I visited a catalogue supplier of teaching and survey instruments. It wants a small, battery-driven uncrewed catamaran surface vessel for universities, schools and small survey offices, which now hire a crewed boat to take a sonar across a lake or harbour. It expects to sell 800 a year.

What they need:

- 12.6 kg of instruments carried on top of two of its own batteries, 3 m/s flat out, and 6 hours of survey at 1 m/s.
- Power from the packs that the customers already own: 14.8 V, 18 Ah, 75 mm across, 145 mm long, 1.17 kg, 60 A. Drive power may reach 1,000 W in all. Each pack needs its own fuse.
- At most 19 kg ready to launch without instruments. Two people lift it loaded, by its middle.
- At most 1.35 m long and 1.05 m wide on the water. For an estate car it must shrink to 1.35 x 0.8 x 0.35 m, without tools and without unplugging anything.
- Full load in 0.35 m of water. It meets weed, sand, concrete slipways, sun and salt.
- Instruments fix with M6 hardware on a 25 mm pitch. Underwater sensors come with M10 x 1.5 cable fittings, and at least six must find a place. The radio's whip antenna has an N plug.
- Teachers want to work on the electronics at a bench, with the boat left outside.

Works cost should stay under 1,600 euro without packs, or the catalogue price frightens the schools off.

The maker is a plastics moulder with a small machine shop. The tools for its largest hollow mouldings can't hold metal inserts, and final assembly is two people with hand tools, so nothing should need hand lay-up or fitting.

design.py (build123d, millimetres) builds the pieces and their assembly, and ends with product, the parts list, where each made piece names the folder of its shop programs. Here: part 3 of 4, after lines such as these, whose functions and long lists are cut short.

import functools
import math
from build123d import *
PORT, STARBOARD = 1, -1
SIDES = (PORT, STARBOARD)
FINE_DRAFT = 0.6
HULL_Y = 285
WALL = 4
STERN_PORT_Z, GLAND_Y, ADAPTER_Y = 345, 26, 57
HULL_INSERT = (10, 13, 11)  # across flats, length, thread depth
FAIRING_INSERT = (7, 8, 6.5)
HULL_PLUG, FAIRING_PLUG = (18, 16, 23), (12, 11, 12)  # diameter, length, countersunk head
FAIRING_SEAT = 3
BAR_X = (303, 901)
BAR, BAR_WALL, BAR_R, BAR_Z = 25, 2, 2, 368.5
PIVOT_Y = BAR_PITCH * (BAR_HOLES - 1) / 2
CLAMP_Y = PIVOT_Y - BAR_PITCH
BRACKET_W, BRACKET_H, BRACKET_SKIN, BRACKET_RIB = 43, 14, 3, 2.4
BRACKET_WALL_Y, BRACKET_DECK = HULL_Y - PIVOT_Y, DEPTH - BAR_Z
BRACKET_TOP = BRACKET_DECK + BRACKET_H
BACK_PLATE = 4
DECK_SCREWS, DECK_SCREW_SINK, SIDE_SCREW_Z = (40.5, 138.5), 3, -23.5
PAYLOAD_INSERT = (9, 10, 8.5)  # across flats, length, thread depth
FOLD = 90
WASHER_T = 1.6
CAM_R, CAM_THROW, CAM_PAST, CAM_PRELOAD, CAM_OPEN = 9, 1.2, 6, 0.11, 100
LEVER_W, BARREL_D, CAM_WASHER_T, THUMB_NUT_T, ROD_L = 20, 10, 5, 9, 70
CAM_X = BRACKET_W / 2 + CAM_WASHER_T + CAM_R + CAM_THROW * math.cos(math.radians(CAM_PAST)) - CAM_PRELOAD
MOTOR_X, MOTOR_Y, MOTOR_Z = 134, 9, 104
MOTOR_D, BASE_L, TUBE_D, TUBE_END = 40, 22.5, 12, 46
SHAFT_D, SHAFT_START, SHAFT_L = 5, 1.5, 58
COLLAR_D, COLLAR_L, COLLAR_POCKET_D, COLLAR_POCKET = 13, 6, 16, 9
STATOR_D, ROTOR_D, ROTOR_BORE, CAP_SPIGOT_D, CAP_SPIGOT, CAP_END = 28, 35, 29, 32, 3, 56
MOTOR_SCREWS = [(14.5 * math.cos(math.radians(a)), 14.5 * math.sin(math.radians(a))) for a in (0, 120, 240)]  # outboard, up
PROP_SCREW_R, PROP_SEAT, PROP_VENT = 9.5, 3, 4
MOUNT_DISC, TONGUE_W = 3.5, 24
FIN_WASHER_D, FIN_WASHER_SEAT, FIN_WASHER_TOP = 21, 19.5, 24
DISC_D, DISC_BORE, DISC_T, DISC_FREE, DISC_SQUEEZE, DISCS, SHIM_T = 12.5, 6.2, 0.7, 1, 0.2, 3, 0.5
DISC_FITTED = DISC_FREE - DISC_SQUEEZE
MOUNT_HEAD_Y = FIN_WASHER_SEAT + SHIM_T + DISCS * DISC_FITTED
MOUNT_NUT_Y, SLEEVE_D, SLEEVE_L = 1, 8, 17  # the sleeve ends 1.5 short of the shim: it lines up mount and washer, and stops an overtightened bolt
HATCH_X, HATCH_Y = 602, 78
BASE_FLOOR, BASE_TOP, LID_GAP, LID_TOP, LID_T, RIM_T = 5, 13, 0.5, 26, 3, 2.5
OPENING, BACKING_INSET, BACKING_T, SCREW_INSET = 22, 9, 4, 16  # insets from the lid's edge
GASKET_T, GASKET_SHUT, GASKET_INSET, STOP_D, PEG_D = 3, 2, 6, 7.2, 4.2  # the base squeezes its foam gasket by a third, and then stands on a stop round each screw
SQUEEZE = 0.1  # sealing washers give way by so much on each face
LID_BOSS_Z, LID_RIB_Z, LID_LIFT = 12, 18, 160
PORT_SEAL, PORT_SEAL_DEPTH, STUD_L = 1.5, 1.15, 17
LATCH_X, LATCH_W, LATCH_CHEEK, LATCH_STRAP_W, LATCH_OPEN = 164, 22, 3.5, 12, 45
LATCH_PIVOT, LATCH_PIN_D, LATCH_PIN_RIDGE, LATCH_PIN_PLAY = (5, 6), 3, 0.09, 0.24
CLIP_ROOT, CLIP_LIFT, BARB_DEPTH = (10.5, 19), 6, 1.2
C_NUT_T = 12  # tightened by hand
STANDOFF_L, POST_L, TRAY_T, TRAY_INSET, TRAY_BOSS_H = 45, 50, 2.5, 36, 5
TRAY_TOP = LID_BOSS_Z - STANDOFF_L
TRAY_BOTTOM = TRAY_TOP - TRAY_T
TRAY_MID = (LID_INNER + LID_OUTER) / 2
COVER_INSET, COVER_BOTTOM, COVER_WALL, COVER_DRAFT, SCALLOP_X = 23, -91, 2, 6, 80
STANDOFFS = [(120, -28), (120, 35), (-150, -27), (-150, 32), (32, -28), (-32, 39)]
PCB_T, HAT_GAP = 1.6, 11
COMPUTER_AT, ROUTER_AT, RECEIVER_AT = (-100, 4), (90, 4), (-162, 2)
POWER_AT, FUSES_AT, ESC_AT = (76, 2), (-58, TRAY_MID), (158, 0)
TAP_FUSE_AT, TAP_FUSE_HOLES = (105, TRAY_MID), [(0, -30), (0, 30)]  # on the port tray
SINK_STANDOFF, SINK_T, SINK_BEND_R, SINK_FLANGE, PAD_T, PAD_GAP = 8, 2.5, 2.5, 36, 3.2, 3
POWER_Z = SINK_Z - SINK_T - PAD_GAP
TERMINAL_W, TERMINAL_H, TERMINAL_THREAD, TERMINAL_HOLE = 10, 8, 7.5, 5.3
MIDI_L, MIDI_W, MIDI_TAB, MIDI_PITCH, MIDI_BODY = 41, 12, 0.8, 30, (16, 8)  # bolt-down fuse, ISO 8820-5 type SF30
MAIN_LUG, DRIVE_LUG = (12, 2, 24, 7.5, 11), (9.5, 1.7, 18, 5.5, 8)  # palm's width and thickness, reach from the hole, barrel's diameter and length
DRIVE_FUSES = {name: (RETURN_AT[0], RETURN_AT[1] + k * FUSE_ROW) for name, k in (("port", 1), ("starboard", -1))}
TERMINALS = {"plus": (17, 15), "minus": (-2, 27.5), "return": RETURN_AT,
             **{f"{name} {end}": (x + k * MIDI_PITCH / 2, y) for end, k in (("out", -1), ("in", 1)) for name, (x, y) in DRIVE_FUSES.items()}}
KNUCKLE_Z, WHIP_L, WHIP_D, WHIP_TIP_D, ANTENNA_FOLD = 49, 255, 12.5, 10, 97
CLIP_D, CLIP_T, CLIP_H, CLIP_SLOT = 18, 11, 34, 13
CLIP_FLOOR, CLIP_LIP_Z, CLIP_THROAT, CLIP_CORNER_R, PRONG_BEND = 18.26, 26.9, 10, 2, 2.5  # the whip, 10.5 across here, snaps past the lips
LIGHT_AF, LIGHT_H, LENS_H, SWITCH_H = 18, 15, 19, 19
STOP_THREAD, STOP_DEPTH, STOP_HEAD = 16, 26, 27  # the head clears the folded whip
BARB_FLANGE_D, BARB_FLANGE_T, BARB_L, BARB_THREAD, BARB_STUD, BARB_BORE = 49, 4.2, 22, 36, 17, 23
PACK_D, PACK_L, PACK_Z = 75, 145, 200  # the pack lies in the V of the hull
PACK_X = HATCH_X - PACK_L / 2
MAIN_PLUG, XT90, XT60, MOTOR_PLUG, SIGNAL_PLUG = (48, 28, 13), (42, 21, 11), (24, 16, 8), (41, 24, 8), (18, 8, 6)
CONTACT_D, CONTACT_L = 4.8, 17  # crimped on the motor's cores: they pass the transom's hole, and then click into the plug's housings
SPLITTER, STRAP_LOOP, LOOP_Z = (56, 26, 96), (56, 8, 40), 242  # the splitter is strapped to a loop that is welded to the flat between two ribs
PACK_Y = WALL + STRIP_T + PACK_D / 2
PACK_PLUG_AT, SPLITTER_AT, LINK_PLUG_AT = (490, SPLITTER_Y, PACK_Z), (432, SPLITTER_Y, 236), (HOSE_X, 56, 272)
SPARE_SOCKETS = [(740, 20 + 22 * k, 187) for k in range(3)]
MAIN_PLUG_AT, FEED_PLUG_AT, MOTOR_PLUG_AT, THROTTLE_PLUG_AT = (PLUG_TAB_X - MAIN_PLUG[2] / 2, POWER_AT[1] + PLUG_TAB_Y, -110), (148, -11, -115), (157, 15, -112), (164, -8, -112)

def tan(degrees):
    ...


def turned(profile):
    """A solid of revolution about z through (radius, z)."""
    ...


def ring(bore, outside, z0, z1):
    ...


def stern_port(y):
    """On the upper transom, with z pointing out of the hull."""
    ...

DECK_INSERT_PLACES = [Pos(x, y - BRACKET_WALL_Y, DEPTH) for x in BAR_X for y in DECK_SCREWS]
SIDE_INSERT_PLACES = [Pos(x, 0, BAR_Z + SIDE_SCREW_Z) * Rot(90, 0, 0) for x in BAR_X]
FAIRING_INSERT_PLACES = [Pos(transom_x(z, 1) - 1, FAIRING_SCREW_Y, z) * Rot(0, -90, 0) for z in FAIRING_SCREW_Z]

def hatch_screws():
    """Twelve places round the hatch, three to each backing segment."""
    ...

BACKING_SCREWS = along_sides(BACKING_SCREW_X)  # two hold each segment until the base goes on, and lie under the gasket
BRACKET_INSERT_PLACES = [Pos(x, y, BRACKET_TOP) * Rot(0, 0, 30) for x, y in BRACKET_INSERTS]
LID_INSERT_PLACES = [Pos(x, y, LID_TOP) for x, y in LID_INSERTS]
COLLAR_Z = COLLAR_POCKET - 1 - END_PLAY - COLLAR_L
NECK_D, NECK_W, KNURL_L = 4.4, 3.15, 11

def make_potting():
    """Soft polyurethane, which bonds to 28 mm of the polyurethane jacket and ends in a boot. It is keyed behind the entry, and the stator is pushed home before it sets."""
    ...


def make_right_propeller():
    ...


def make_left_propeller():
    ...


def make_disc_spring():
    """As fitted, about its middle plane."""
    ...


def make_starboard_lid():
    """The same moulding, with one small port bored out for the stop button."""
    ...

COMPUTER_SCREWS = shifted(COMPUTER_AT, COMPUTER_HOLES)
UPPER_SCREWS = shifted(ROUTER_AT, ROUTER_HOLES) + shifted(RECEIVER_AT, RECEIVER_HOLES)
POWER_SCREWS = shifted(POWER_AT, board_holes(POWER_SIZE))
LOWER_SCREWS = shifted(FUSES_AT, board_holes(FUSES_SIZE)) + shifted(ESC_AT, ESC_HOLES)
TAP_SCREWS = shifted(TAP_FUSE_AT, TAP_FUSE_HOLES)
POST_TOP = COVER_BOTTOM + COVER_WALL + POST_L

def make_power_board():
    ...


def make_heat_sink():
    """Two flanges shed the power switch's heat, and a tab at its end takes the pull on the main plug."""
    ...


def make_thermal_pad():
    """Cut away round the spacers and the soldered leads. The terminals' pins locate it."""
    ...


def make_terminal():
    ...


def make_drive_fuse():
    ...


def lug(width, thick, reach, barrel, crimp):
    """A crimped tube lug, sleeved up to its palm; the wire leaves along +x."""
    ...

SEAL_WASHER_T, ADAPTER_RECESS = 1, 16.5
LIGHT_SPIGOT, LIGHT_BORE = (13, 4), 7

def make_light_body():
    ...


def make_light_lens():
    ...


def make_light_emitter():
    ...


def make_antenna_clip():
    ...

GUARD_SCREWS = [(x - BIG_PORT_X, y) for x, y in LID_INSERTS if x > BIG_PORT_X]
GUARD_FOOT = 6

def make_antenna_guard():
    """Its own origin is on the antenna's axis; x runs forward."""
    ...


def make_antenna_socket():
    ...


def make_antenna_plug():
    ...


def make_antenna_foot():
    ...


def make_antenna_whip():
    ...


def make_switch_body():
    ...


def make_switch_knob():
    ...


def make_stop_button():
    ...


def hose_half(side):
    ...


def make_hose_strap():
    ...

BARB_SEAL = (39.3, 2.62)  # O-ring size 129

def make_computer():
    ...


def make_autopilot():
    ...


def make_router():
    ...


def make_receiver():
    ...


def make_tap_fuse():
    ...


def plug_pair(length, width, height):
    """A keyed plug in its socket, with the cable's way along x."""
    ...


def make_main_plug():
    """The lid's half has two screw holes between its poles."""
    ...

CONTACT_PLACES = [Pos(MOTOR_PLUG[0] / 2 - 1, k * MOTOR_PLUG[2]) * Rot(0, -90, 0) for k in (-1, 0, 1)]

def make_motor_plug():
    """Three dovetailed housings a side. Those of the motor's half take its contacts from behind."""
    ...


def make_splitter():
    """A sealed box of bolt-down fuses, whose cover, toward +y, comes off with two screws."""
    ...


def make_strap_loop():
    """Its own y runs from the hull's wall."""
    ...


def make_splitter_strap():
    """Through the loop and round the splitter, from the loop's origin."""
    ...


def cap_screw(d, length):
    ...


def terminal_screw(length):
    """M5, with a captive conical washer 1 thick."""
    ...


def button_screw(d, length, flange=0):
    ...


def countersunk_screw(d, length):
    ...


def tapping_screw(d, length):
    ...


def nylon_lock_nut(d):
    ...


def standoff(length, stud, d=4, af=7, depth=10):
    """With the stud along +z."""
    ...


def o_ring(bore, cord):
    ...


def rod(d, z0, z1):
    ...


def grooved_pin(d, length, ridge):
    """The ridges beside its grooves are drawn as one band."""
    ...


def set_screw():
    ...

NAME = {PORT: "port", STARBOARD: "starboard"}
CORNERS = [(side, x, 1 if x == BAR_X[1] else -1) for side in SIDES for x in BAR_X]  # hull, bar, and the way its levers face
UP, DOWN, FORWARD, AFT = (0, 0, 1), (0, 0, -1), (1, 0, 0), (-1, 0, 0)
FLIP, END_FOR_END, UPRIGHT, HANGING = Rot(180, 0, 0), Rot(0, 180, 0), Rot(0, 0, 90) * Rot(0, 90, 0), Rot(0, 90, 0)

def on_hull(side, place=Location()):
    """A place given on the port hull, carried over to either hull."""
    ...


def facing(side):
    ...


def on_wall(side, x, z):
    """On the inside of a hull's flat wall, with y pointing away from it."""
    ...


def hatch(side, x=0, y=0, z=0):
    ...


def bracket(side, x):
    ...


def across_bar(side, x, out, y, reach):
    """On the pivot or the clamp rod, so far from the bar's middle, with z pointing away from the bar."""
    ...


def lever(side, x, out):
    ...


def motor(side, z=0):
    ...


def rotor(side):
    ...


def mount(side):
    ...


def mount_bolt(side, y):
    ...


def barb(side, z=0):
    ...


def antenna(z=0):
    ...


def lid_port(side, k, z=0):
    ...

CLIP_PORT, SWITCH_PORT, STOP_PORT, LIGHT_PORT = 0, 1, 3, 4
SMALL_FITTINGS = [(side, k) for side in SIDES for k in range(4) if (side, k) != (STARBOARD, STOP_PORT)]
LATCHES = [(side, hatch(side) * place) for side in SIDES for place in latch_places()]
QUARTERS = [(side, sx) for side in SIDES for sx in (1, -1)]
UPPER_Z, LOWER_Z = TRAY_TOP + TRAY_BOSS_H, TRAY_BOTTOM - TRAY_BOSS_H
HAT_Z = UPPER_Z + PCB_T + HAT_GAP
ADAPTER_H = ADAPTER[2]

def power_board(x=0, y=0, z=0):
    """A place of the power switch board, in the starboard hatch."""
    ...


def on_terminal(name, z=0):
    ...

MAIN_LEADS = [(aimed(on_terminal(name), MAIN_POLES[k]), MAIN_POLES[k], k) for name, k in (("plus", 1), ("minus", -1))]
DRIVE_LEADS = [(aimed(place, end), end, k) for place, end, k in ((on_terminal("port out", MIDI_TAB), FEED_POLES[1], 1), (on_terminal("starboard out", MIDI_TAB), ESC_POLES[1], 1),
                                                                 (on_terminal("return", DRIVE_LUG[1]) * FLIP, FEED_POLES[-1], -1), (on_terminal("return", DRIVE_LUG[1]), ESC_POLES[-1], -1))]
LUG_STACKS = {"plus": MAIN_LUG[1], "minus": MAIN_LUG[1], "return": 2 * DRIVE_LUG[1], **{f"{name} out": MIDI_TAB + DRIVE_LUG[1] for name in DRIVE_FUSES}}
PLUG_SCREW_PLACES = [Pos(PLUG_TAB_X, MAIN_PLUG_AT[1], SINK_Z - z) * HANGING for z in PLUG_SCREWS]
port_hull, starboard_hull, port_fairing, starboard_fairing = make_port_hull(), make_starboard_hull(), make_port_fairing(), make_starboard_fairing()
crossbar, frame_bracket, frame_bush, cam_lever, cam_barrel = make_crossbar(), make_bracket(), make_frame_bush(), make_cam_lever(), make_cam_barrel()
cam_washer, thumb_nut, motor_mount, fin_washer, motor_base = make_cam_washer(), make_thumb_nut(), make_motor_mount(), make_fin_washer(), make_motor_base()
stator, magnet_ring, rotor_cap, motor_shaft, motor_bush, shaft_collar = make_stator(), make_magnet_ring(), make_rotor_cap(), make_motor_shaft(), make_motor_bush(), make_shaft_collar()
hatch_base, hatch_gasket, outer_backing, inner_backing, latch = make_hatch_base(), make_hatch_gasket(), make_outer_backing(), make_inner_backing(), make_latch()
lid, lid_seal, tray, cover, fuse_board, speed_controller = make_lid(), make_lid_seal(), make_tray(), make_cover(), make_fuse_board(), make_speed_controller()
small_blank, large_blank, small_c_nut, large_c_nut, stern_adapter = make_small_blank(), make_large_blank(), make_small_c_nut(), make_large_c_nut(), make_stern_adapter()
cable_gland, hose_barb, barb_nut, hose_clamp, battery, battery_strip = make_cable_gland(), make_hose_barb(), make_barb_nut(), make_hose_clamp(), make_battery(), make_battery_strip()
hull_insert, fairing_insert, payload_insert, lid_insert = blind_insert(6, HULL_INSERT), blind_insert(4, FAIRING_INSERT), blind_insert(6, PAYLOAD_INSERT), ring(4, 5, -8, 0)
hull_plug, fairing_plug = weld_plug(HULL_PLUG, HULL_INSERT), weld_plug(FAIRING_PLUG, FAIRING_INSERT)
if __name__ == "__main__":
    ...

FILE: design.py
    deck_screw, side_screw, base_screw, tray_screw = button_screw(6, 20, 13.6), button_screw(6, 14, 13.6), button_screw(4, 16), button_screw(4, 10, 9.4)
    pivot_bolt, mount_screw, fairing_screw, motor_screw, prop_screw = cap_screw(6, 55), button_screw(6, 30), cap_screw(4, 8), cap_screw(3, 10), cap_screw(3, 8)
    board_screw, stack_screw, post_screw, guard_screw, collar_screw = tapping_screw(2.9, 9.5), tapping_screw(2.2, 19), button_screw(4, 12), button_screw(6, 14), set_screw()
    washer, lock_nut, clamp_rod, latch_pin = ring(6.4, 12, 0, WASHER_T), nylon_lock_nut(6), rod(6, -ROD_L, 0), grooved_pin(LATCH_PIN_D, LATCH_W, LATCH_PIN_RIDGE)
    tray_standoff, cover_post, spacer = standoff(STANDOFF_L, 6), standoff(POST_L, 10), ring(2.7, 5, 0, HAT_GAP)
    cover_nut = turned([(2, 0), (4, 0), (4, 5.2), (8, 5.2), (8, 9.2), (2, 9.2)])
    small_seal, large_seal, barb_seal = o_ring(10.5, PORT_SEAL), o_ring(14.5, PORT_SEAL), o_ring(*BARB_SEAL)
    small_washer, large_washer = [ring(bore, outside, -SQUEEZE, SEAL_WASHER_T + SQUEEZE) for bore, outside in ((10.1, 16), (14.1, 20))]
    battery_plug, spare_socket, splitter = plug_pair(*XT90), plug_pair(XT90[0] / 2, *XT90[1:]), make_splitter()
    motor_plug, motor_contact, feed_plug, throttle_plug = make_motor_plug(), rod(CONTACT_D, 0, CONTACT_L), plug_pair(*XT60), plug_pair(*SIGNAL_PLUG)
    mount_sleeve, potting, backing_screw = ring(6.2, SLEEVE_D, 0, SLEEVE_L), make_potting(), countersunk_screw(3, 10)
    strap_loop, splitter_strap = make_strap_loop(), make_splitter_strap()
    disc_spring, spring_shim = make_disc_spring(), ring(DISC_BORE, DISC_D, 0, SHIM_T)
    sink_standoff, sink_spacer, sink_screw, plug_screw = standoff(SINK_STANDOFF, 8, 3, 5.5, 6), ring(3.2, 6, 0, PAD_GAP), cap_screw(3, 12), cap_screw(3, 20)
    m3_washer, m3_lock_nut, lug_screw, fuse_screw = ring(3.2, 7, 0, 0.5), nylon_lock_nut(3), terminal_screw(10), terminal_screw(8)
    terminal, drive_fuse, main_lug, drive_lug = make_terminal(), make_drive_fuse(), lug(*MAIN_LUG), lug(*DRIVE_LUG)
    half = BRACKET_W / 2
    assembly = Compound(children=[
        *[Pos(x, 0, BAR_Z) * Rot(0, 0, 90) * crossbar for x in BAR_X],  # Crossbar
        *[Pos(x - BAR / 2 + 0.1, side * y, BAR_Z) * Rot(0, 90, 0) * frame_bush for side, x, _ in CORNERS for y in (PIVOT_Y, CLAMP_Y)],  # Frame bush
        *[bracket(side, x) * frame_bracket for side, x, _ in CORNERS],  # Frame bracket
        *[bracket(side, x) * place * payload_insert for side, x, _ in CORNERS for place in BRACKET_INSERT_PLACES],  # Bracket insert
        *[across_bar(*corner, PIVOT_Y, half + WASHER_T) * pivot_bolt for corner in CORNERS],  # Pivot bolt
        *[across_bar(*corner, PIVOT_Y, reach) * washer for corner in CORNERS for reach in (half, -half)],  # Pivot washer
        *[across_bar(*corner, PIVOT_Y, -half - WASHER_T) * lock_nut for corner in CORNERS],  # Pivot nut
        *[across_bar(*corner, CLAMP_Y, CAM_X + 3.5) * clamp_rod for corner in CORNERS],  # Clamp rod
        *[across_bar(*corner, CLAMP_Y, half) * cam_washer for corner in CORNERS],  # Cam washer
        *[across_bar(*corner, CLAMP_Y, -half) * thumb_nut for corner in CORNERS],  # Thumb nut
        *[lever(*corner) * cam_barrel for corner in CORNERS],  # Cam barrel
        *[lever(*corner) * cam_lever for corner in CORNERS],  # Cam lever
        *[bracket(side, x) * Pos(0, y, BRACKET_TOP - DECK_SCREW_SINK) * deck_screw for side, x, _ in CORNERS for y in DECK_SCREWS],  # Deck screw
        *[bracket(side, x) * Pos(0, BRACKET_WALL_Y - BACK_PLATE - 0.04, SIDE_SCREW_Z) * Rot(90, 0, 0) * side_screw for side, x, _ in CORNERS],  # Side screw
        Pos(0, HULL_Y) * port_hull,  # Port hull-1

        Pos(0, -HULL_Y) * starboard_hull,  # Starboard hull-1
        *[on_hull(side, place) * hull_insert for side in SIDES for place in DECK_INSERT_PLACES + SIDE_INSERT_PLACES],  # Hull insert
        *[on_hull(side, place) * fairing_insert for side in SIDES for place in FAIRING_INSERT_PLACES],  # Fairing insert
        *[on_hull(side, place) * hull_plug for side in SIDES for place in DECK_INSERT_PLACES + SIDE_INSERT_PLACES],  # Hull insert plug
        *[on_hull(side, place) * fairing_plug for side in SIDES for place in FAIRING_INSERT_PLACES],  # Fairing insert plug
        Pos(0, HULL_Y) * port_fairing,  # Port fairing-1
        Pos(0, -HULL_Y) * starboard_fairing,  # Starboard fairing-1
        *[on_hull(side, place) * Pos(0, 0, FAIRING_SEAT) * fairing_screw for side in SIDES for place in FAIRING_INSERT_PLACES],  # Fairing screw
        *[on_hull(side, stern_port(GLAND_Y)) * Pos(0, 0, SEAL_WASHER_T) * cable_gland for side in SIDES],  # Motor cable gland
        *[on_hull(side, stern_port(ADAPTER_Y)) * Pos(0, 0, SEAL_WASHER_T) * stern_adapter for side in SIDES],  # Stern adapter
        *[on_hull(side, stern_port(y)) * Pos(0, 0, z) * small_washer for side in SIDES for y, z in ((GLAND_Y, 0), (ADAPTER_Y, ADAPTER_H))],  # Small sealing washer
        *[on_hull(side, stern_port(ADAPTER_Y)) * large_washer for side in SIDES],  # Large sealing washer
        *[mount(side) * motor_mount for side in SIDES],  # Motor mount
        *[mount_bolt(side, 0) * fin_washer for side in SIDES],  # Fin washer
        *[mount_bolt(side, FIN_WASHER_SEAT) * spring_shim for side in SIDES],  # Mount shim
        *[mount_bolt(side, FIN_WASHER_SEAT + SHIM_T + (k + 0.5) * DISC_FITTED) * Rot(180 * k, 0, 0) * disc_spring for side in SIDES for k in range(DISCS)],  # Disc spring
        *[mount_bolt(side, MOUNT_HEAD_Y) * mount_screw for side in SIDES],  # Mount bolt
        *[mount_bolt(side, MOUNT_NUT_Y) * mount_sleeve for side in SIDES],  # Mount sleeve
        *[mount_bolt(side, MOUNT_NUT_Y) * FLIP * lock_nut for side in SIDES],  # Mount nut
        *[mount(side) * Pos(MOUNT_DISC - max(0, y + MOTOR_Y - 2.75) * tan(FINE_DRAFT), y, z) * Rot(0, 90, 0) * motor_screw for side in SIDES for y, z in MOTOR_SCREWS],  # Motor screw
        *[motor(side) * motor_base for side in SIDES],  # Motor base
        *[motor(side) * stator for side in SIDES],  # Stator
        *[motor(side) * potting for side in SIDES],  # Potting
        *[place * motor_bush for side in SIDES for place in (motor(side, COLLAR_POCKET) * FLIP, motor(side, TUBE_END))],  # Motor bush
        *[rotor(side) * Pos(0, 0, SHAFT_START) * motor_shaft for side in SIDES],  # Motor shaft
        *[rotor(side) * rotor_cap for side in SIDES],  # Rotor cap
        *[rotor(side) * magnet_ring for side in SIDES],  # Magnet ring
        *[motor(side, COLLAR_Z) * shaft_collar for side in SIDES],  # Shaft collar
        *[motor(side, COLLAR_Z + COLLAR_L / 2) * Rot(0, -90, 0) * Pos(0, 0, NECK_D / 2 + 4) * collar_screw for side in SIDES],  # Collar screw
        rotor(PORT) * make_left_propeller(),  # Left-hand propeller-1
        rotor(STARBOARD) * make_right_propeller(),  # Right-hand propeller-1
        *[rotor(side) * Pos(sx * PROP_SCREW_R, 0, CAP_END + PROP_SEAT) * prop_screw for side, sx in QUARTERS],  # Propeller screw
        *[hatch(side, z=(GASKET_SHUT - GASKET_T) / 2) * hatch_gasket for side in SIDES],  # Hatch gasket
        *[hatch(side) * hatch_base for side in SIDES],  # Hatch base
        *[hatch(side, z=-WALL - BACKING_T / 2) * Rot(0, 90 - 90 * sx, 0) * outer_backing for side, sx in QUARTERS],  # Outer backing
        *[hatch(side, z=-WALL - BACKING_T / 2) * Rot(0, 90 - 90 * sx, 0) * inner_backing for side, sx in QUARTERS],  # Inner backing
        *[hatch(side, *at) * backing_screw for side in SIDES for at in BACKING_SCREWS],  # Backing screw
        *[hatch(side, *at, BASE_FLOOR) * base_screw for side in SIDES for at in hatch_screws()],  # Base screw
        *[place * latch for _, place in LATCHES],  # Latch
        *[place * Pos(-LATCH_W / 2, *LATCH_PIVOT) * Rot(0, 90, 0) * latch_pin for _, place in LATCHES],  # Latch pin
        hatch(PORT) * lid,  # Port lid-1
        hatch(STARBOARD) * make_starboard_lid(),  # Starboard lid-1
        *[hatch(side) * lid_seal for side in SIDES],  # Lid O-ring
        *[hatch(side) * place * payload_insert for side in SIDES for place in LID_INSERT_PLACES],  # Lid insert
        *[hatch(side, *at, LID_BOSS_Z) * FLIP * lid_insert for side in SIDES for at in STANDOFFS],  # Standoff insert
        *[lid_port(side, k, -PORT_SEAL_DEPTH / 2) * small_seal for side, k in SMALL_FITTINGS],  # Small port O-ring
        *[lid_port(side, k, -PORT_SEAL_DEPTH / 2) * large_seal for side in SIDES for k in (4, 5)],  # Large port O-ring
        *[lid_port(side, k) * small_blank for side, k in ((PORT, 0), (PORT, 1), (PORT, 2), (PORT, 3), (STARBOARD, 2))],  # Small blank
        *[on_hull(side, stern_port(ADAPTER_Y)) * Pos(0, 0, SEAL_WASHER_T + ADAPTER_H) * small_blank for side in SIDES],  # Small blank
        *[lid_port(PORT, k) * large_blank for k in (4, 5)],  # Large blank
        *[lid_port(side, k, -LID_T) * FLIP * small_c_nut for side, k in SMALL_FITTINGS],  # Small C-nut
        *[on_hull(side, stern_port(GLAND_Y)) * Pos(0, 0, -WALL) * FLIP * small_c_nut for side in SIDES],  # Small C-nut
        *[lid_port(side, k, -LID_T) * FLIP * large_c_nut for side in SIDES for k in (4, 5)],  # Large C-nut
        *[on_hull(side, stern_port(ADAPTER_Y)) * Pos(0, 0, -WALL) * FLIP * large_c_nut for side in SIDES],  # Large C-nut
        lid_port(STARBOARD, CLIP_PORT) * make_antenna_clip(),  # Antenna clip-1
        lid_port(STARBOARD, SWITCH_PORT) * make_switch_body(),  # Switch body-1
        lid_port(STARBOARD, SWITCH_PORT, SWITCH_H) * make_switch_knob(),  # Switch knob-1
        lid_port(STARBOARD, STOP_PORT) * make_stop_button(),  # Stop button-1
        lid_port(STARBOARD, STOP_PORT, -LID_T) * FLIP * ring(STOP_THREAD, 20.5, 0, 4),  # Stop nut-1
        lid_port(STARBOARD, LIGHT_PORT) * make_light_body(),  # Light body-1
        lid_port(STARBOARD, LIGHT_PORT, LIGHT_H + LIGHT_SPIGOT[1]) * make_light_emitter(),  # Light emitter-1
        lid_port(STARBOARD, LIGHT_PORT, LIGHT_H) * make_light_lens(),  # Light lens-1
        antenna() * make_antenna_socket(),  # Antenna socket-1
        antenna() * make_antenna_plug(),  # Antenna plug-1
        antenna() * make_antenna_foot(),  # Antenna foot-1
        antenna(KNUCKLE_Z) * make_antenna_whip(),  # Antenna whip-1
        antenna() * make_antenna_guard(),  # Antenna guard-1
        *[antenna(GUARD_FOOT) * Pos(*at) * guard_screw for at in GUARD_SCREWS],  # Guard screw
        *[hatch(side, *at, LID_BOSS_Z) * tray_standoff for side in SIDES for at in STANDOFFS],  # Tray standoff
        *[hatch(side) * tray for side in SIDES],  # Tray
        *[hatch(side, *at, TRAY_BOTTOM) * FLIP * tray_screw for side in SIDES for at in STANDOFFS],  # Tray screw
        *[hatch(side, 0, TRAY_MID, POST_TOP - POST_L) * FLIP * cover_post for side in SIDES],  # Cover post
        *[hatch(side, 0, TRAY_MID, TRAY_TOP) * post_screw for side in SIDES],  # Post screw
        *[hatch(side) * cover for side in SIDES],  # Electronics cover
        *[hatch(side, 0, TRAY_MID, COVER_BOTTOM) * FLIP * cover_nut for side in SIDES],  # Cover nut
        hatch(STARBOARD, *COMPUTER_AT, UPPER_Z) * make_computer(),  # Computer-1
        *[hatch(STARBOARD, *at, UPPER_Z + PCB_T) * spacer for at in COMPUTER_SCREWS],  # Spacer
        hatch(STARBOARD, *COMPUTER_AT, HAT_Z) * make_autopilot(),  # Autopilot-1
        *[hatch(STARBOARD, *at, HAT_Z + PCB_T) * stack_screw for at in COMPUTER_SCREWS],  # Stack screw
        hatch(STARBOARD, *ROUTER_AT, UPPER_Z) * make_router(),  # Router-1
        hatch(STARBOARD, *RECEIVER_AT, UPPER_Z) * make_receiver(),  # Satellite receiver-1
        *[hatch(STARBOARD, *at, TRAY_BOTTOM) * sink_standoff for at in POWER_SCREWS],  # Sink standoff
        *[hatch(STARBOARD, *at, TRAY_TOP) * m3_washer for at in POWER_SCREWS],  # Standoff washer
        *[hatch(STARBOARD, *at, TRAY_TOP + 0.5) * m3_lock_nut for at in POWER_SCREWS],  # Small lock nut
        hatch(STARBOARD) * power_board(z=-PAD_GAP - SINK_T) * make_heat_sink(),  # Heat sink-1
        hatch(STARBOARD) * power_board(z=-(PAD_GAP + PAD_T) / 2) * make_thermal_pad(),  # Thermal pad-1
        *[hatch(STARBOARD, *at, POWER_Z) * sink_spacer for at in POWER_SCREWS],  # Sink spacer
        hatch(STARBOARD) * power_board() * make_power_board(),  # Power switch board-1
        *[hatch(STARBOARD, *at, POWER_Z - PCB_T) * FLIP * sink_screw for at in POWER_SCREWS],  # Sink screw
        *[hatch(STARBOARD) * power_board(*at, PCB_T) * terminal for at in TERMINALS.values()],  # Board terminal
        *[hatch(STARBOARD) * power_board(*at, PCB_T + TERMINAL_H) * drive_fuse for at in DRIVE_FUSES.values()],  # Drive fuse
        *[hatch(STARBOARD) * place * main_lug for place, _, _ in MAIN_LEADS],  # Main lug
        *[hatch(STARBOARD) * place * drive_lug for place, _, _ in DRIVE_LEADS],  # Drive lug
        *[hatch(STARBOARD) * on_terminal(name, stack) * lug_screw for name, stack in LUG_STACKS.items()],  # Lug screw
        *[hatch(STARBOARD) * on_terminal(f"{name} in", MIDI_TAB) * fuse_screw for name in DRIVE_FUSES],  # Fuse screw
        hatch(PORT, *TAP_FUSE_AT, LOWER_Z) * FLIP * make_tap_fuse(),  # Tap fuse-1
        *[hatch(side, *FUSES_AT, LOWER_Z) * FLIP * fuse_board for side in SIDES],  # Fuse board
        *[hatch(side, *ESC_AT, LOWER_Z) * FLIP * speed_controller for side in SIDES],  # Speed controller
        *[hatch(side, *at, LOWER_Z - PCB_T) * FLIP * board_screw for side in SIDES for at in LOWER_SCREWS],  # Board screw
        *[hatch(STARBOARD, *at, UPPER_Z + PCB_T) * board_screw for at in UPPER_SCREWS],  # Board screw
        *[hatch(PORT, *at, LOWER_Z - PCB_T) * FLIP * board_screw for at in TAP_SCREWS],  # Board screw
        *[barb(side) * hose_barb for side in SIDES],  # Hose barb
        *[barb(side, 1) * barb_seal for side in SIDES],  # Barb O-ring
        *[barb(side, -WALL) * FLIP * barb_nut for side in SIDES],  # Barb nut
        hose_half(PORT),  # Cross hose port half-1
        hose_half(STARBOARD),  # Cross hose starboard half-1
        *[barb(side, 11) * Rot(0, 0, turn) * hose_clamp for side, turn in ((PORT, -90), (STARBOARD, 0))],  # Hose clamp
        make_hose_strap(),  # Hose strap-1
        *[Pos(HATCH_X, side * (HULL_Y + PACK_Y), PACK_Z) * facing(side) * battery_strip for side in SIDES],  # Battery strip
        *[on_hull(side, Pos(PACK_X, PACK_Y, PACK_Z) * Rot(0, 90, 0)) * battery for side in SIDES],  # Battery
        *[Pos(on_hull(side, Pos(SPLITTER_AT)).position) * facing(side) * splitter for side in SIDES],  # Splitter
        *[on_wall(side, SPLITTER_AT[0], LOOP_Z) * strap_loop for side in SIDES],  # Strap loop
        *[on_wall(side, SPLITTER_AT[0], LOOP_Z) * splitter_strap for side in SIDES],  # Splitter strap
        *[on_hull(side, place) * battery_plug for side in SIDES for place in (Pos(PACK_PLUG_AT), Pos(LINK_PLUG_AT) * UPRIGHT)],  # Battery plug
        hatch(STARBOARD, *MAIN_PLUG_AT) * HANGING * make_main_plug(),  # Main plug-1
        *[hatch(STARBOARD) * place * Pos(0, 0, -MAIN_PLUG[2]) * FLIP * plug_screw for place in PLUG_SCREW_PLACES],  # Plug screw
        *[hatch(STARBOARD) * place * Pos(0, 0, SINK_T) * m3_lock_nut for place in PLUG_SCREW_PLACES],  # Small lock nut
        *[on_hull(side, Pos(at)) * spare_socket for side in SIDES for at in SPARE_SOCKETS],  # Spare battery socket
        *[hatch(side, *MOTOR_PLUG_AT) * HANGING * motor_plug for side in SIDES],  # Motor plug
        *[hatch(side, *MOTOR_PLUG_AT) * HANGING * place * motor_contact for side in SIDES for place in CONTACT_PLACES],  # Motor contact
        *[hatch(side, *FEED_PLUG_AT) * HANGING * feed_plug for side in SIDES],  # Port feed plug
        *[hatch(side, *THROTTLE_PLUG_AT) * HANGING * throttle_plug for side in SIDES],  # Throttle plug
    ])

    def made(folder, material, finish, **more):
        return {"folder": folder, "material": material, "finish": finish, **more}

    def bought(name, material, finish, grams, *threads):
        return {"bought": name, "material": material, "finish": finish, "grams": grams, **({"threads": list(threads)} if threads else {})}

    def stainless(name):
        return {"bought": name, "material": "stainless steel 316", "finish": "stainless steel"}

    def nitrile(name):
        return {"bought": name, "material": "rubber NBR", "finish": "black rubber"}

    def thread(male, d, pitch, z0, z1, x=0, y=0):
        return {"male": male, "d": d, "pitch": pitch, "from": [x, y, z0], "to": [x, y, z1]}

    def some(name, first, last=None):
        return [f"{name}-{k}" for k in range(first, (last or first) + 1)]

    def of(side, name, each=1, after=0):
        """The copies of a piece on one hull; the port hull's come first."""
        first = after + 1 + each * (side == STARBOARD)
        return some(name, first, first + each - 1)

    def in_small_ports(side, piece):
        """The stop button has taken the last small port of the starboard lid."""
        return of(side, piece, 4)[:4 - (side == STARBOARD)]

    def xyz(place):
        return [round(v, 3) for v in (place.position if isinstance(place, Location) else place)]

    def put(names, way=None, travel=30):
        return {"put": [names] if isinstance(names, str) else names, **({"from": xyz(way), "travel": travel} if way else {})}

    def put_along(names, *moves):
        return {"put": names, "path": [xyz(move) for move in moves]}

    GLASS_FILLED = "PBT-GF30"
    ORANGE, BLACK, YELLOW, ANODISED, STEEL, GREEN = "#ffa014 plastic", "#26272b plastic", "#f2e21a plastic", "#1c1c20 anodised", "stainless steel", "#1d6b3a plastic"
    ALU, A4 = "aluminium 6061-T6", "stainless steel 316"
    stud = lambda d: thread(True, d, 1.5, -STUD_L, 0)
    ANTENNA, SWITCH, MOTOR = "folding whip antenna 2.4 GHz 7 dBi, N plug, friction hinge", "sealed twist switch M10, 26 V 5 A", "frameless outrunner motor 28 x 23, 470 KV, 14.8 V 500 W, potted for flooded running"
    STOP = "sealed latching stop button for a 16 mm hole, red mushroom head 27 across, contact that opens when pressed, 26 V 1 A, with ring nut"
    THREE_POLE = "keyed three-pole plug and socket, 45 A, dovetailed housings with snap-in crimp contacts 4.8 across"
    WELD_M6, WELD_M4 = [f"spin-weld threaded plug {d} x {length}, LDPE, with a blind stainless insert M{size}" for size, (d, length, _) in ((6, HULL_PLUG), (4, FAIRING_PLUG))]
    pieces = {
        "Port hull": made("port_hull", "LDPE", ORANGE),
        "Starboard hull": made("starboard_hull", "LDPE", ORANGE),
        "Port fairing": made("port_fairing", "ASA", BLACK),
        "Starboard fairing": made("starboard_fairing", "ASA", BLACK),
        "Crossbar": made("crossbar", "aluminium 6063-T6", ANODISED),
        "Frame bracket": made("frame_bracket", GLASS_FILLED, BLACK),
        "Frame bush": made("frame_bush", "acetal (POM)", BLACK),
        "Cam lever": made("cam_lever", "aluminium A380", "#1c1c20 paint"),
        "Cam barrel": made("cam_barrel", "brass C360", "nickel", threads=[{"male": False, "d": 6, "pitch": 1, "from": [-5, 0, 0], "to": [5, 0, 0]}]),
        "Cam washer": made("cam_washer", "acetal (POM)", BLACK),
        "Thumb nut": made("thumb_nut", ALU, ANODISED),
        "Motor mount": made("motor_mount", GLASS_FILLED, BLACK),
        "Fin washer": made("fin_washer", GLASS_FILLED, BLACK),
        "Motor base": made("motor_base", ALU, ANODISED),
        "Rotor cap": made("rotor_cap", ALU, ANODISED),
        "Motor shaft": made("motor_shaft", A4, STEEL),
        "Shaft collar": made("shaft_collar", A4, STEEL),
        "Left-hand propeller": made("left_propeller", GLASS_FILLED, YELLOW),
        "Right-hand propeller": made("right_propeller", GLASS_FILLED, YELLOW),
        "Hatch base": made("hatch_base", GLASS_FILLED, BLACK),
        "Hatch gasket": made("hatch_gasket", "foam", "black rubber"),
        "Outer backing": made("outer_backing", "aluminium 5052-H32", "aluminium"),
        "Inner backing": made("inner_backing", "aluminium 5052-H32", "aluminium"),
        "Latch": made("latch", "PA6", BLACK),
        "Port lid": made("lid", GLASS_FILLED, BLACK),
        "Starboard lid": made("starboard_lid", GLASS_FILLED, BLACK),
        "Tray": made("tray", "ABS", BLACK),
        "Electronics cover": made("cover", "ABS", BLACK),
        "Small blank": made("small_blank", ALU, ANODISED, threads=[stud(10)]),
        "Large blank": made("large_blank", ALU, ANODISED, threads=[stud(14)]),
        "Stern adapter": made("stern_adapter", ALU, ANODISED, threads=[stud(14), thread(False, 10, 1.5, ADAPTER_H - SEAL_WASHER_T, -STUD_L)]),
        "Small C-nut": made("small_c_nut", GLASS_FILLED, BLACK, threads=[thread(False, 10, 1.5, 0, C_NUT_T)]),
        "Large C-nut": made("large_c_nut", GLASS_FILLED, BLACK, threads=[thread(False, 14, 1.5, 0, C_NUT_T)]),
        "Hose barb": made("hose_barb", "acetal (POM)", BLACK, threads=[thread(True, BARB_THREAD, 2, -BARB_STUD, 0)]),
        "Barb nut": made("barb_nut", GLASS_FILLED, BLACK, threads=[thread(False, BARB_THREAD, 2, 0, C_NUT_T)]),
        "Antenna guard": made("antenna_guard", GLASS_FILLED, BLACK),
        "Antenna clip": made("antenna_clip", "acetal (POM)", BLACK, threads=[stud(10)]),
        "Light body": made("light_body", ALU, ANODISED, threads=[stud(14)]),
        "Light lens": made("light_lens", "PC", "clear"),
        "Power switch board": made("power_board", "FR4", GREEN),
        "Heat sink": made("heat_sink", "aluminium 5052-H32", ANODISED),
        "Thermal pad": made("thermal_pad", "silicone", "#8a9bb0 rubber"),  # soft, insulating gap pad of 3 W/m K
        "Fuse board": made("fuse_board", "FR4", GREEN),
        "Stator": bought(MOTOR, "electrical steel M270-35A", BLACK, 62),
        "Magnet ring": bought(MOTOR, "steel DC01", "#303034 paint", 52),
        "Motor bush": bought("flanged plain bush 5 x 7 x 5, flange 11, plastic, bore 5.07 once pressed in", "acetal (POM)", "#d8d4c0 plastic", 0.3),
        "Potting": bought("two-part polyurethane potting compound for use under water, 80 Shore A", "resin", BLACK, 10),
        "Mount sleeve": bought("compression limiter 6.2 x 8 x 17", A4, STEEL, 2.7),

        "Disc spring": bought("disc spring DIN 2093 A, 12.5 x 6.2 x 0.7, stainless, 1 high when free", "stainless spring steel 301", STEEL, 0.5),
        "Mount shim": bought("hard shim ring 6.2 x 12.5 x 0.5", "stainless spring steel 301", STEEL, 0.4),
        "Computer": bought("single-board computer 85 x 56, 2 GB, 5 V 3 A", "FR4", GREEN, 52),
        "Autopilot": bought("autopilot board with inertial unit, two compasses and barometer, 5 V", "FR4", "#1c3f94 plastic", 32),
        "Router": bought("wireless router board 2.4 GHz, 10 to 30 V 6 W", "FR4", GREEN, 70),
        "Satellite receiver": bought("GNSS receiver with patch antenna and compass, 5 V", "FR4", GREEN, 18),
        "Speed controller": bought("sensorless brushless speed controller 7 to 26 V 50 A, reversing, with heat sink, phase shunts and a phase current limit set to 32 A", ALU, "#1c3f94 paint", 85),
        "Battery": bought("lithium-ion battery pack 14.8 V 18 Ah 266 Wh, 60 A, with protection board and thermistor", "PVC", "#1c3f94 plastic", 1165),
        "Battery strip": bought("self-adhesive hook-and-loop strip 130 x 200 for polyethylene, both halves", "fabric", "#202020 fabric", 28),
        "Splitter": bought("sealed six-way fuse box with a screwed cover and bolt-down MIDI fuses 32 V, breaking 2 kA: 60 A for each pack, 80 A for the link, 150 A for the main feed", "PA6", BLACK, 190),
        "Strap loop": bought("weld-on loop for a 25 mm strap, LDPE, 56 x 40 x 8", "LDPE", ORANGE, 14),
        "Splitter strap": bought("hook-and-loop cinch strap 25 x 300", "fabric", "#202020 fabric", 7),
        "Drive fuse": bought("bolt-down MIDI fuse 50 A 32 V, breaking 2 kA, ISO 8820-5 SF30", "copper", "#b3201c plastic", 4.5),
        "Board terminal": bought("solder-in power terminal M5, 10 x 10 x 8, sixteen pins, 160 A", "brass C360", "tin", 5.5, thread(False, 5, 0.8, TERMINAL_H, TERMINAL_H - TERMINAL_THREAD)),
        "Main lug": bought("tube lug 16 mm2, M5, with heat-shrink sleeve", "copper", "tin", 4.9),
        "Drive lug": bought("tube lug 6 mm2, M5, with heat-shrink sleeve", "copper", "tin", 2.2),
        "Lug screw": bought("socket cap screw M5 x 10 with a captive conical washer", A4, STEEL, 3.8, thread(True, 5, 0.8, 0, -9)),
        "Fuse screw": bought("socket cap screw M5 x 8 with a captive conical washer", A4, STEEL, 3.5, thread(True, 5, 0.8, 0, -7)),
        "Sink standoff": bought("male-female hexagon standoff M3 x 8 + 8, 5.5 across flats", "brass C360", "nickel", 1.9, thread(True, 3, 0.5, 0, 8), thread(False, 3, 0.5, -SINK_STANDOFF, 6 - SINK_STANDOFF)),
        "Sink spacer": bought("spacer sleeve 3.2 x 6 x 3", ALU, "aluminium", 0.2),
        "Tap fuse": bought("two-pole terminal block with a 15 A mini blade fuse", "PA6", BLACK, 12),
        "Main plug": bought("keyed two-pole plug and screw-on socket with 8 mm contacts, 150 A", "PA6", BLACK, 36),
        "Battery plug": bought("keyed two-pole plug and socket XT90, 90 A", "PA6", YELLOW, 15),
        "Spare battery socket": bought("keyed two-pole socket XT90, 90 A", "PA6", YELLOW, 8),
        "Motor plug": bought(THREE_POLE, "PA6", YELLOW, 12),
        "Motor contact": bought(THREE_POLE, "copper", "tin", 1.3),
        "Port feed plug": bought("keyed two-pole plug and socket XT60, 60 A", "PA6", YELLOW, 7),
        "Throttle plug": bought("keyed two-pole signal plug and socket, 2.5 pitch", "PA6", BLACK, 1),
        "Antenna socket": bought("N-type bulkhead socket M14, sealed", "brass C360", "nickel", 38, stud(14), thread(True, 15.875, 1.058, 7, 17)),
        "Antenna plug": bought(ANTENNA, "brass C360", "nickel", 24, thread(False, 15.875, 1.058, 8, 17)),
        "Antenna foot": bought(ANTENNA, "ABS", BLACK, 5),
        "Antenna whip": bought(ANTENNA, "ABS", BLACK, 26),
        "Switch body": bought(SWITCH, ALU, ANODISED, 14, stud(10)),
        "Switch knob": bought(SWITCH, ALU, ANODISED, 5),
        "Stop button": bought(STOP, "PA6", "#c4161c plastic", 18, thread(True, STOP_THREAD, 1, -12, 0)),
        "Stop nut": bought(STOP, "PA6", BLACK, 0.6, thread(False, STOP_THREAD, 1, 0, 4)),
        "Light emitter": bought("white LED post 5 V 2 W, with driver", ALU, "white plastic", 3),
        "Motor cable gland": bought("compression cable gland M10 for 6.5 mm cable", ALU, ANODISED, 12, stud(10)),
        **{f"Cross hose {NAME[side]} half": bought("wire-spiral rubber hose 28 x 35, bend radius 40, one length of 570", "rubber EPDM", "#2b2f38 rubber", 120) for side in SIDES},
        "Hose clamp": bought("worm-drive hose clamp 25 to 40, 9 wide", A4, STEEL, 17),
        "Hose strap": bought("hook-and-loop cinch strap 25 x 300", "fabric", "#202020 fabric", 7),
        "Hull insert": bought(WELD_M6, A4, STEEL, 5.9, thread(False, 6, 1, 0, -HULL_INSERT[2])),
        "Hull insert plug": bought(WELD_M6, "LDPE", ORANGE, 2.9),
        "Fairing insert": bought(WELD_M4, A4, STEEL, 1.8, thread(False, 4, 0.7, 0, -FAIRING_INSERT[2])),
        "Fairing insert plug": bought(WELD_M4, "LDPE", ORANGE, 0.8),
        "Bracket insert": bought("blind grooved hexagon mould-in insert M6 x 10, 9 across flats", A4, STEEL, 3.2, thread(False, 6, 1, 0, -PAYLOAD_INSERT[2])),
        "Lid insert": bought("blind grooved hexagon mould-in insert M6 x 10, 9 across flats", A4, STEEL, 3.2, thread(False, 6, 1, 0, -PAYLOAD_INSERT[2])),
        "Standoff insert": {"bought": "INSERT M4x8"},
        "Deck screw": bought("flanged button head socket screw M6 x 20, ISO 7380-2", A4, STEEL, 6, thread(True, 6, 1, 0, -20)),
        "Side screw": bought("flanged button head socket screw M6 x 14, ISO 7380-2", A4, STEEL, 4.9, thread(True, 6, 1, 0, -14)),
        "Tray screw": bought("flanged button head socket screw M4 x 10, ISO 7380-2", A4, STEEL, 1.6, thread(True, 4, 0.7, 0, -10)),
        "Tray standoff": bought("male-female hexagon standoff M4 x 45 + 6, 7 across flats", ALU, "#1c5fc4 paint", 5, thread(True, 4, 0.7, 0, 6), thread(False, 4, 0.7, -STANDOFF_L, 10 - STANDOFF_L)),
        "Cover post": bought("male-female hexagon standoff M4 x 50 + 10, 7 across flats", ALU, "#1c5fc4 paint", 5.7, thread(True, 4, 0.7, 0, 10), thread(False, 4, 0.7, -POST_L, 10 - POST_L)),
        "Spacer": bought("spacer sleeve 2.7 x 5 x 11, nylon", "PA6", "white plastic", 0.2),
        "Small sealing washer": bought("flat sealing washer 10 x 16 x 1.2", "rubber EPDM", "black rubber", 0.2),
        "Large sealing washer": bought("flat sealing washer 14 x 20 x 1.2", "rubber EPDM", "black rubber", 0.2),
        "Lid O-ring": bought("closed-cell EPDM sponge O-ring 325 x 5, 70 kPa at 25%, greased", "foam", "black rubber", 9),
        "Small port O-ring": nitrile("ORING 10.5x1.5"),
        "Large port O-ring": nitrile("ORING 14.5x1.5"),
        "Barb O-ring": nitrile("ORING 39.3x2.62"),
        "Latch pin": bought("grooved pin 3 x 22 with half-length taper grooves, ISO 8745", A4, STEEL, 1.2),
        "Cover nut": {"bought": "DIN466 M4"},
        # The clamp rods and the motor, propeller and collar screws have a nylon locking patch, since liquid threadlocker crazes the mouldings
        **{name: stainless(size) for name, size in {
            "Pivot bolt": "ISO4762 M6x55", "Pivot washer": "ISO7089 M6", "Pivot nut": "ISO7040 M6", "Clamp rod": "ROD M6x70", "Mount bolt": "ISO7380 M6x30", "Mount nut": "ISO7040 M6",
            "Fairing screw": "ISO4762 M4x8", "Motor screw": "ISO4762 M3x10", "Propeller screw": "ISO4762 M3x8", "Collar screw": "ISO4026 M3x4", "Base screw": "ISO7380 M4x16",
            "Backing screw": "ISO10642 M3x10", "Post screw": "ISO7380 M4x12", "Guard screw": "ISO7380 M6x14", "Board screw": "TAPPING 2.9x9.5", "Stack screw": "TAPPING 2.2x19",
            "Sink screw": "ISO4762 M3x12", "Plug screw": "ISO4762 M3x20", "Small lock nut": "ISO10511 M3", "Standoff washer": "ISO7089 M3"}.items()},
    }

    HULL, FAIRINGS, PROPELLER = {PORT: "Port hull-1", STARBOARD: "Starboard hull-1"}, {PORT: "Port fairing-1", STARBOARD: "Starboard fairing-1"}, {PORT: "Left-hand propeller-1", STARBOARD: "Right-hand propeller-1"}
    HOSE = {side: f"Cross hose {NAME[side]} half-1" for side in SIDES}
    LID = {PORT: "Port lid-1", STARBOARD: "Starboard lid-1"}
    LID_FITTINGS = {PORT: some("Small blank", 1, 4) + some("Large blank", 1, 2), STARBOARD: some("Small blank", 5) + ["Antenna clip-1", "Switch body-1", "Stop button-1", "Light body-1", "Antenna socket-1"]}
    STARBOARD_ONLY = ["Stop nut-1", "Light emitter-1", "Light lens-1", "Antenna plug-1", "Antenna foot-1", "Antenna guard-1", *some("Guard screw", 1, 2), "Computer-1", "Autopilot-1", "Router-1", "Satellite receiver-1",
                      "Power switch board-1", "Main plug-1", *some("Spacer", 1, 4), *some("Stack screw", 1, 4), *some("Board screw", 13, 18), "Heat sink-1", "Thermal pad-1",
                      *[copy for piece, count in {"Sink standoff": 4, "Standoff washer": 4, "Small lock nut": 6, "Sink spacer": 4, "Sink screw": 4, "Board terminal": 7, "Drive fuse": 2,
                                                  "Main lug": 2, "Drive lug": 4, "Lug screw": 5, "Fuse screw": 2, "Plug screw": 2}.items() for copy in some(piece, 1, count)]]
    PORT_ONLY = ["Tap fuse-1", *some("Board screw", 19, 20)]
    bodies, joins, joints, limbs, stops, drives = {"frame": some("Crossbar", 1, 2)}, [], [], [], [], []
    for side in SIDES:
        name, one = NAME[side], lambda piece: of(side, piece)[0]
        on = lambda counts: [copy for piece, each in counts.items() for copy in of(side, piece, each)]
        bodies[f"{name} hull"] = [HULL[side], FAIRINGS[side], *of(side, "Small blank", 1, 5), *of(side, "Small C-nut", 1, 7), *of(side, "Large C-nut", 1, 4), *on({
            "Frame bracket": 2, "Bracket insert": 8, "Pivot bolt": 2, "Pivot washer": 4, "Pivot nut": 2, "Deck screw": 4, "Side screw": 2, "Hull insert": 6, "Fairing insert": 2, "Fairing screw": 2,
            "Hull insert plug": 6, "Fairing insert plug": 2, "Motor cable gland": 1, "Stern adapter": 1, "Small sealing washer": 2, "Large sealing washer": 1, "Motor mount": 1, "Fin washer": 1, "Mount bolt": 1, "Mount nut": 1, "Motor screw": 3,
            "Mount sleeve": 1, "Mount shim": 1, "Disc spring": DISCS, "Motor base": 1, "Stator": 1, "Potting": 1, "Motor bush": 2, "Hatch gasket": 1, "Hatch base": 1, "Outer backing": 2, "Inner backing": 2, "Backing screw": 8, "Base screw": 12,
            "Hose barb": 1, "Barb O-ring": 1, "Barb nut": 1, "Hose clamp": 1, "Battery strip": 1, "Battery": 1, "Splitter": 1, "Strap loop": 1, "Splitter strap": 1, "Battery plug": 2, "Spare battery socket": 3})]
        bodies[f"{name} rotor"] = [PROPELLER[side], *on({"Motor shaft": 1, "Rotor cap": 1, "Magnet ring": 1, "Shaft collar": 1, "Collar screw": 1, "Propeller screw": 2})]
        bodies[f"{name} lid"] = [LID[side]] + in_small_ports(side, "Small port O-ring") + in_small_ports(side, "Small C-nut") + LID_FITTINGS[side] + (STARBOARD_ONLY if side == STARBOARD else PORT_ONLY) + on({
            "Lid O-ring": 1, "Lid insert": 8, "Standoff insert": 6, "Large port O-ring": 2, "Large C-nut": 2, "Tray standoff": 6, "Tray": 1,
            "Tray screw": 6, "Cover post": 1, "Post screw": 1, "Electronics cover": 1, "Cover nut": 1, "Fuse board": 1, "Speed controller": 1, "Board screw": 6, "Motor plug": 1, "Motor contact": 3, "Port feed plug": 1, "Throttle plug": 1})
        joins += [[plug, HULL[side], "weld"] for plug in on({"Hull insert plug": 6, "Fairing insert plug": 2})]
        joins += [[insert, LID[side], "overmould"] for insert in of(side, "Lid insert", 8)]
        joins += [[insert, LID[side], "press"] for insert in of(side, "Standoff insert", 6)]
        joins += [[bush, one("Motor base"), "press"] for bush in of(side, "Motor bush", 2)]
        joins += [[one("Stator"), one("Motor base"), "glue"], [one("Potting"), one("Motor base"), "glue"], [one("Magnet ring"), one("Rotor cap"), "glue"], [one("Motor shaft"), one("Rotor cap"), "press"],
                  [one("Battery strip"), HULL[side], "glue"], [one("Battery"), one("Battery strip"), "glue"], [one("Hose clamp"), HOSE[side], "clamp"], ["Hose strap-1", HOSE[side], "tie"]]
        joins += [[one("Strap loop"), HULL[side], "weld"], [one("Splitter strap"), one("Strap loop"), "tie"], [one("Splitter strap"), one("Splitter"), "tie"]]
        cams = [k for k, corner in enumerate(CORNERS, 1) if corner[0] == side]
        joints.append({"name": f"{name} fold", "type": "hinge", "on": "frame", "moves": f"{name} hull", "at": [BAR_X[0], side * PIVOT_Y, BAR_Z], "axis": [-side, 0, 0], "range": [0, FOLD],
                       "after": {f"cam {k}": CAM_OPEN for k in cams}, "holds_by": [f"Cam washer-{cams[0]}", f"Frame bracket-{cams[0]}"], "lifted": True})
        joints.append({"name": f"{name} propeller", "type": "hinge", "on": f"{name} hull", "moves": f"{name} rotor", "at": xyz(motor(side)), "axis": [-side, 0, 0]})
        joints.append({"name": f"{name} hatch", "type": "slide", "on": f"{name} hull", "moves": f"{name} lid", "at": xyz(hatch(side)), "axis": list(UP), "range": [0, LID_LIFT], "comes_out": True, "holds_by": "hand",
                       "after": {f"latch {k}": LATCH_OPEN for k, (hull, _) in enumerate(LATCHES, 1) if hull == side}})
        stops += [{"joint": f"{name} fold", "at": 0, "between": [f"Frame bracket-{cams[0]}", "Crossbar-1"]}, {"joint": f"{name} fold", "at": FOLD, "between": [f"Frame bracket-{cams[0]}", f"Clamp rod-{cams[0]}"]}]
        # 470 rpm/V gives 0.02 N m an ampere, and the controller holds the phases to 32 A, and to the rated 25 A after 10 s. At rest 25 A give 2200 rpm and 46 N of thrust,
        # with 94 W lost in 0.15 ohm, and 32 A give 2500 rpm and 60 N. At 3 m/s it turns about 3000 rpm; at 3500 rpm and 32 A it takes 390 W, under its 500
        drives.append({"joint": f"{name} propeller", "by": [one("Stator"), one("Magnet ring")], "rated": 0.5, "peak": 0.65, "speed": 21000, "brake": False})
    joins += [[copy, "Power switch board-1", "solder"] for copy in some("Board terminal", 1, len(TERMINALS))]
    for k, corner in enumerate(CORNERS, 1):
        bodies[f"cam lever {k}"] = [f"Cam lever-{k}"]
        joins += [[insert, f"Frame bracket-{k}", "overmould"] for insert in some("Bracket insert", 4 * k - 3, 4 * k)]
        joints.append({"name": f"cam {k}", "type": "hinge", "on": "frame", "moves": f"cam lever {k}", "at": xyz(lever(*corner)), "axis": xyz(lever(*corner).z_axis.direction), "range": [0, CAM_OPEN],
                       "holds_by": [f"Cam lever-{k}", f"Cam washer-{k}"]})
    for k, (side, place) in enumerate(LATCHES, 1):
        bodies[f"latch body {k}"] = [f"Latch-{k}", f"Latch pin-{k}"]
        joins.append([f"Latch pin-{k}", f"Latch-{k}", "press"])
        limbs.append({"name": f"clip {k}", "of": f"Latch-{k}", "box": [[-7.2, -12, CLIP_ROOT[1]], [7.2, 14, 42]], "at": xyz(place * Pos(0, *CLIP_ROOT)), "axis": xyz(-place.x_axis.direction), "range": [0, CLIP_LIFT]})
        joints.append({"name": f"latch {k}", "type": "hinge", "on": f"{NAME[side]} hull", "moves": f"latch body {k}", "at": xyz(place * Pos(0, *LATCH_PIVOT)), "axis": xyz(-place.x_axis.direction),
                       "range": [0, LATCH_OPEN], "after": {f"clip {k}": CLIP_LIFT}, "holds_by": [f"Latch-{k}", LID[side]]})
    bodies.update({"antenna": ["Antenna whip-1"], "switch knob": ["Switch knob-1"]})
    # The switch's knob screws in to close its contact; its thread and its ends are inside the bought unit
    joints += [{"name": "antenna fold", "type": "hinge", "on": "starboard lid", "moves": "antenna", "at": xyz(antenna(KNUCKLE_Z)), "axis": [0, -1, 0], "range": [0, ANTENNA_FOLD], "holds_by": ["Antenna whip-1", "Antenna foot-1"]},
               {"name": "power switch", "type": "hinge", "on": "starboard lid", "moves": "switch knob", "at": xyz(lid_port(STARBOARD, SWITCH_PORT)), "axis": list(UP), "holds_by": ["Switch knob-1", "Switch body-1"]}]
    stops.append({"joint": "antenna fold", "at": ANTENNA_FOLD, "between": ["Antenna whip-1", "Antenna clip-1"]})
    followers = []
    for name, sy in (("outer prong", 1), ("inner prong", -1)):
        root = lid_port(STARBOARD, CLIP_PORT) * Pos(0, sy * (CLIP_SLOT + CLIP_D) / 4, CLIP_FLOOR + 1)
        across = sorted((sy * (CLIP_THROAT / 2 - 1), sy * CLIP_D))
        limbs.append({"name": name, "of": "Antenna clip-1", "box": [[-CLIP_D / 2, across[0], CLIP_FLOOR + 1], [CLIP_D / 2, across[1], CLIP_H + 1]], "at": xyz(root), "axis": [sy, 0, 0], "range": [0, PRONG_BEND]})
        followers.append({"joint": name, "between": ["Antenna clip-1", "Antenna whip-1"], "toward": -1})
    joins += [["Light lens-1", "Light body-1", "glue"], ["Light emitter-1", "Light body-1", "glue"], ["Hose strap-1", "Crossbar-1", "tie"]]

    def motor_steps(side):
        rotor_group = f"{NAME[side]} rotor"
        return [{"group": rotor_group, "steps": [put(of(side, "Rotor cap")), put(of(side, "Motor shaft"), FORWARD), put(of(side, "Magnet ring"), FORWARD, 70)]},
                put(of(side, "Motor base")), put(of(side, "Motor bush", 2)[0], FORWARD), put(of(side, "Motor bush", 2)[1], AFT),
                {"put": of(side, "Potting"), "in_place": "poured"}, put(of(side, "Stator"), AFT), put("@" + rotor_group, AFT, 60),
                put(of(side, "Shaft collar"), FORWARD), put(of(side, "Collar screw"), DOWN), put(of(side, "Motor mount"), FORWARD), put_along(of(side, "Motor screw", 3), (10.6, 0, 0), (0, side * 45, 0)),
                put(of(side, "Mount nut"), (0, -side, 0))]

    def hull_steps(side):
        inboard, outboard, stern = (0, -side, 0), (0, side, 0), on_hull(side, stern_port(0)).z_axis.direction
        plugs = zip(of(side, "Hull insert", 6) + of(side, "Fairing insert", 2), of(side, "Hull insert plug", 6) + of(side, "Fairing insert plug", 2))
        steps = [{"group": f"{NAME[side]} motor", "steps": motor_steps(side)}, put(HULL[side]), *[put(list(unit), way) for unit, way in zip(plugs, 4 * [UP] + 2 * [inboard] + 2 * [AFT])],
                 put(of(side, "Small sealing washer", 2)[:1] + of(side, "Large sealing washer"), stern),
                 put(of(side, "Motor cable gland") + of(side, "Stern adapter"), stern), put(of(side, "Small sealing washer", 2)[1], stern), put(of(side, "Small blank", 1, 5), stern)]
        for nut, y in ((of(side, "Small C-nut", 1, 7), GLAND_Y), (of(side, "Large C-nut", 1, 4), ADAPTER_Y)):
            steps.append(put_along(nut, stern * -30, (0, side * (55 - y), 0), (400, 0, 0), (0, 0, 80)))
        for row, (piece, inward) in enumerate((("Inner backing", 35), ("Outer backing", -35))):
            for end, (copy, sx) in enumerate(zip(of(side, piece, 2), (1, -1))):
                steps += [put_along([copy], (0, 0, -25), (-108 * sx * side, side * inward, 0), (0, 0, 80)), put(of(side, "Backing screw", 8)[4 * end + row:4 * end + 4:2], UP)]
        base = {"group": f"{NAME[side]} base", "steps": [put(of(side, "Hatch base")), put(of(side, "Hatch gasket"), DOWN)]}
        return steps + [base, put("@" + base["group"], UP), put(of(side, "Base screw", 12), UP),
                        put(f"@{NAME[side]} motor", inboard, 50), put(of(side, "Mount sleeve"), outboard, 40), put(of(side, "Fin washer"), outboard),
                        *[put(copy, outboard) for copy in of(side, "Mount shim") + of(side, "Disc spring", DISCS)],
                        put(of(side, "Mount bolt"), outboard, 40), put(FAIRINGS[side], AFT, 110), put(of(side, "Fairing screw", 2), AFT, 40), put(PROPELLER[side], AFT, 120), put(of(side, "Propeller screw", 2), AFT, 40),
                        put(of(side, "Side screw", 2), inboard)]

    def power_steps():
        terminals, (first, second) = some("Board terminal", 1, len(TERMINALS)), (some("Drive lug", 1, 3), "Drive lug-4")
        return [{"group": "power switch", "steps": [put("Power switch board-1"), put(terminals, DOWN)]},
                put("Heat sink-1", DOWN, 80), put(["Thermal pad-1", *some("Sink spacer", 1, 4)], DOWN, 70), put("@power switch", DOWN, 70), put(some("Sink screw", 1, 4), DOWN, 70),
                put(some("Drive fuse", 1, 2), DOWN, 60), put(some("Fuse screw", 1, 2), DOWN, 60), put(some("Main lug", 1, 2) + first, DOWN, 60), put(second, DOWN, 60), put(some("Lug screw", 1, 5), DOWN, 60),
                put("Main plug-1", DOWN, 60), put(some("Plug screw", 1, 2), FORWARD), put(some("Small lock nut", 5, 6), AFT, 15)]

    def lid_steps(side):
        tray_group, fitted = f"{NAME[side]} tray", side == STARBOARD
        tray_steps = [put(of(side, "Tray")), put(of(side, "Cover post"), DOWN), put(of(side, "Post screw"), UP)]
        tray_steps += fitted * [put(some("Sink standoff", 1, 4), DOWN), put(some("Standoff washer", 1, 4), UP), put(some("Small lock nut", 1, 4), UP)]
        tray_steps += fitted * [put(["Computer-1", "Router-1", "Satellite receiver-1"], UP), put(some("Board screw", 13, 18), UP), put(some("Spacer", 1, 4), UP), put("Autopilot-1", UP), put(some("Stack screw", 1, 4), UP)]
        steps = [{"group": tray_group, "steps": tray_steps}, put(LID[side]), put(of(side, "Lid insert", 8), UP), put(of(side, "Standoff insert", 6), DOWN), put(of(side, "Lid O-ring"), DOWN),
                 put(in_small_ports(side, "Small port O-ring") + of(side, "Large port O-ring", 2), UP), put(LID_FITTINGS[side] + ["Switch knob-1"] * fitted, UP),
                 put(in_small_ports(side, "Small C-nut") + of(side, "Large C-nut", 2) + ["Stop nut-1"] * fitted, DOWN), put(of(side, "Tray standoff", 6), DOWN), put("@" + tray_group, DOWN, 60), put(of(side, "Tray screw", 6), DOWN),
                 put(of(side, "Fuse board") + of(side, "Speed controller") + ["Tap fuse-1"] * (not fitted), DOWN, 50),
                 put(of(side, "Board screw", 6) + some("Board screw", 19, 20) * (not fitted), DOWN), *fitted * power_steps(),
                 put(of(side, "Motor plug") + of(side, "Motor contact", 3), DOWN), put(of(side, "Port feed plug") + of(side, "Throttle plug"), DOWN), put(of(side, "Electronics cover"), DOWN, 150), put(of(side, "Cover nut"), DOWN)]
        return steps + fitted * [put("Light emitter-1", UP), put("Light lens-1", UP), put(["Antenna plug-1", "Antenna foot-1", "Antenna whip-1"], UP), put("Antenna guard-1", FORWARD, 60), put(some("Guard screw", 1, 2), UP)]

    def frame_steps(bar):
        steps = [put(f"Crossbar-{bar}")]
        for k in (bar, bar + 2):
            side, _, out = CORNERS[k - 1]
            near, far = (out, 0, 0), (-out, 0, 0)
            steps += [{"group": f"bracket {k}", "steps": [put(f"Frame bracket-{k}"), put(some("Bracket insert", 4 * k - 3, 4 * k), UP)]},
                      {"group": f"lever {k}", "steps": [put(f"Cam lever-{k}"), put(f"Cam barrel-{k}", UP), put(f"Clamp rod-{k}", far), put(f"Cam washer-{k}", far, 70)]},
                      put(some("Frame bush", 2 * k - 1, 2 * k), near), put(f"@bracket {k}", UP, 70), put(f"Pivot washer-{2 * k - 1}", near), put(f"Pivot bolt-{k}", near, 65), put(f"Pivot washer-{2 * k}", far),
                      put(f"Pivot nut-{k}", far), put(f"@lever {k}", near, 70), put(f"Thumb nut-{k}", far)]
        return steps

    order = [{"group": f"{NAME[side]} hull", "steps": hull_steps(side)} for side in SIDES]
    order += [{"group": f"{NAME[side]} lid", "steps": lid_steps(side)} for side in SIDES]
    order += [{"group": f"frame {bar}", "steps": frame_steps(bar)} for bar in (1, 2)]
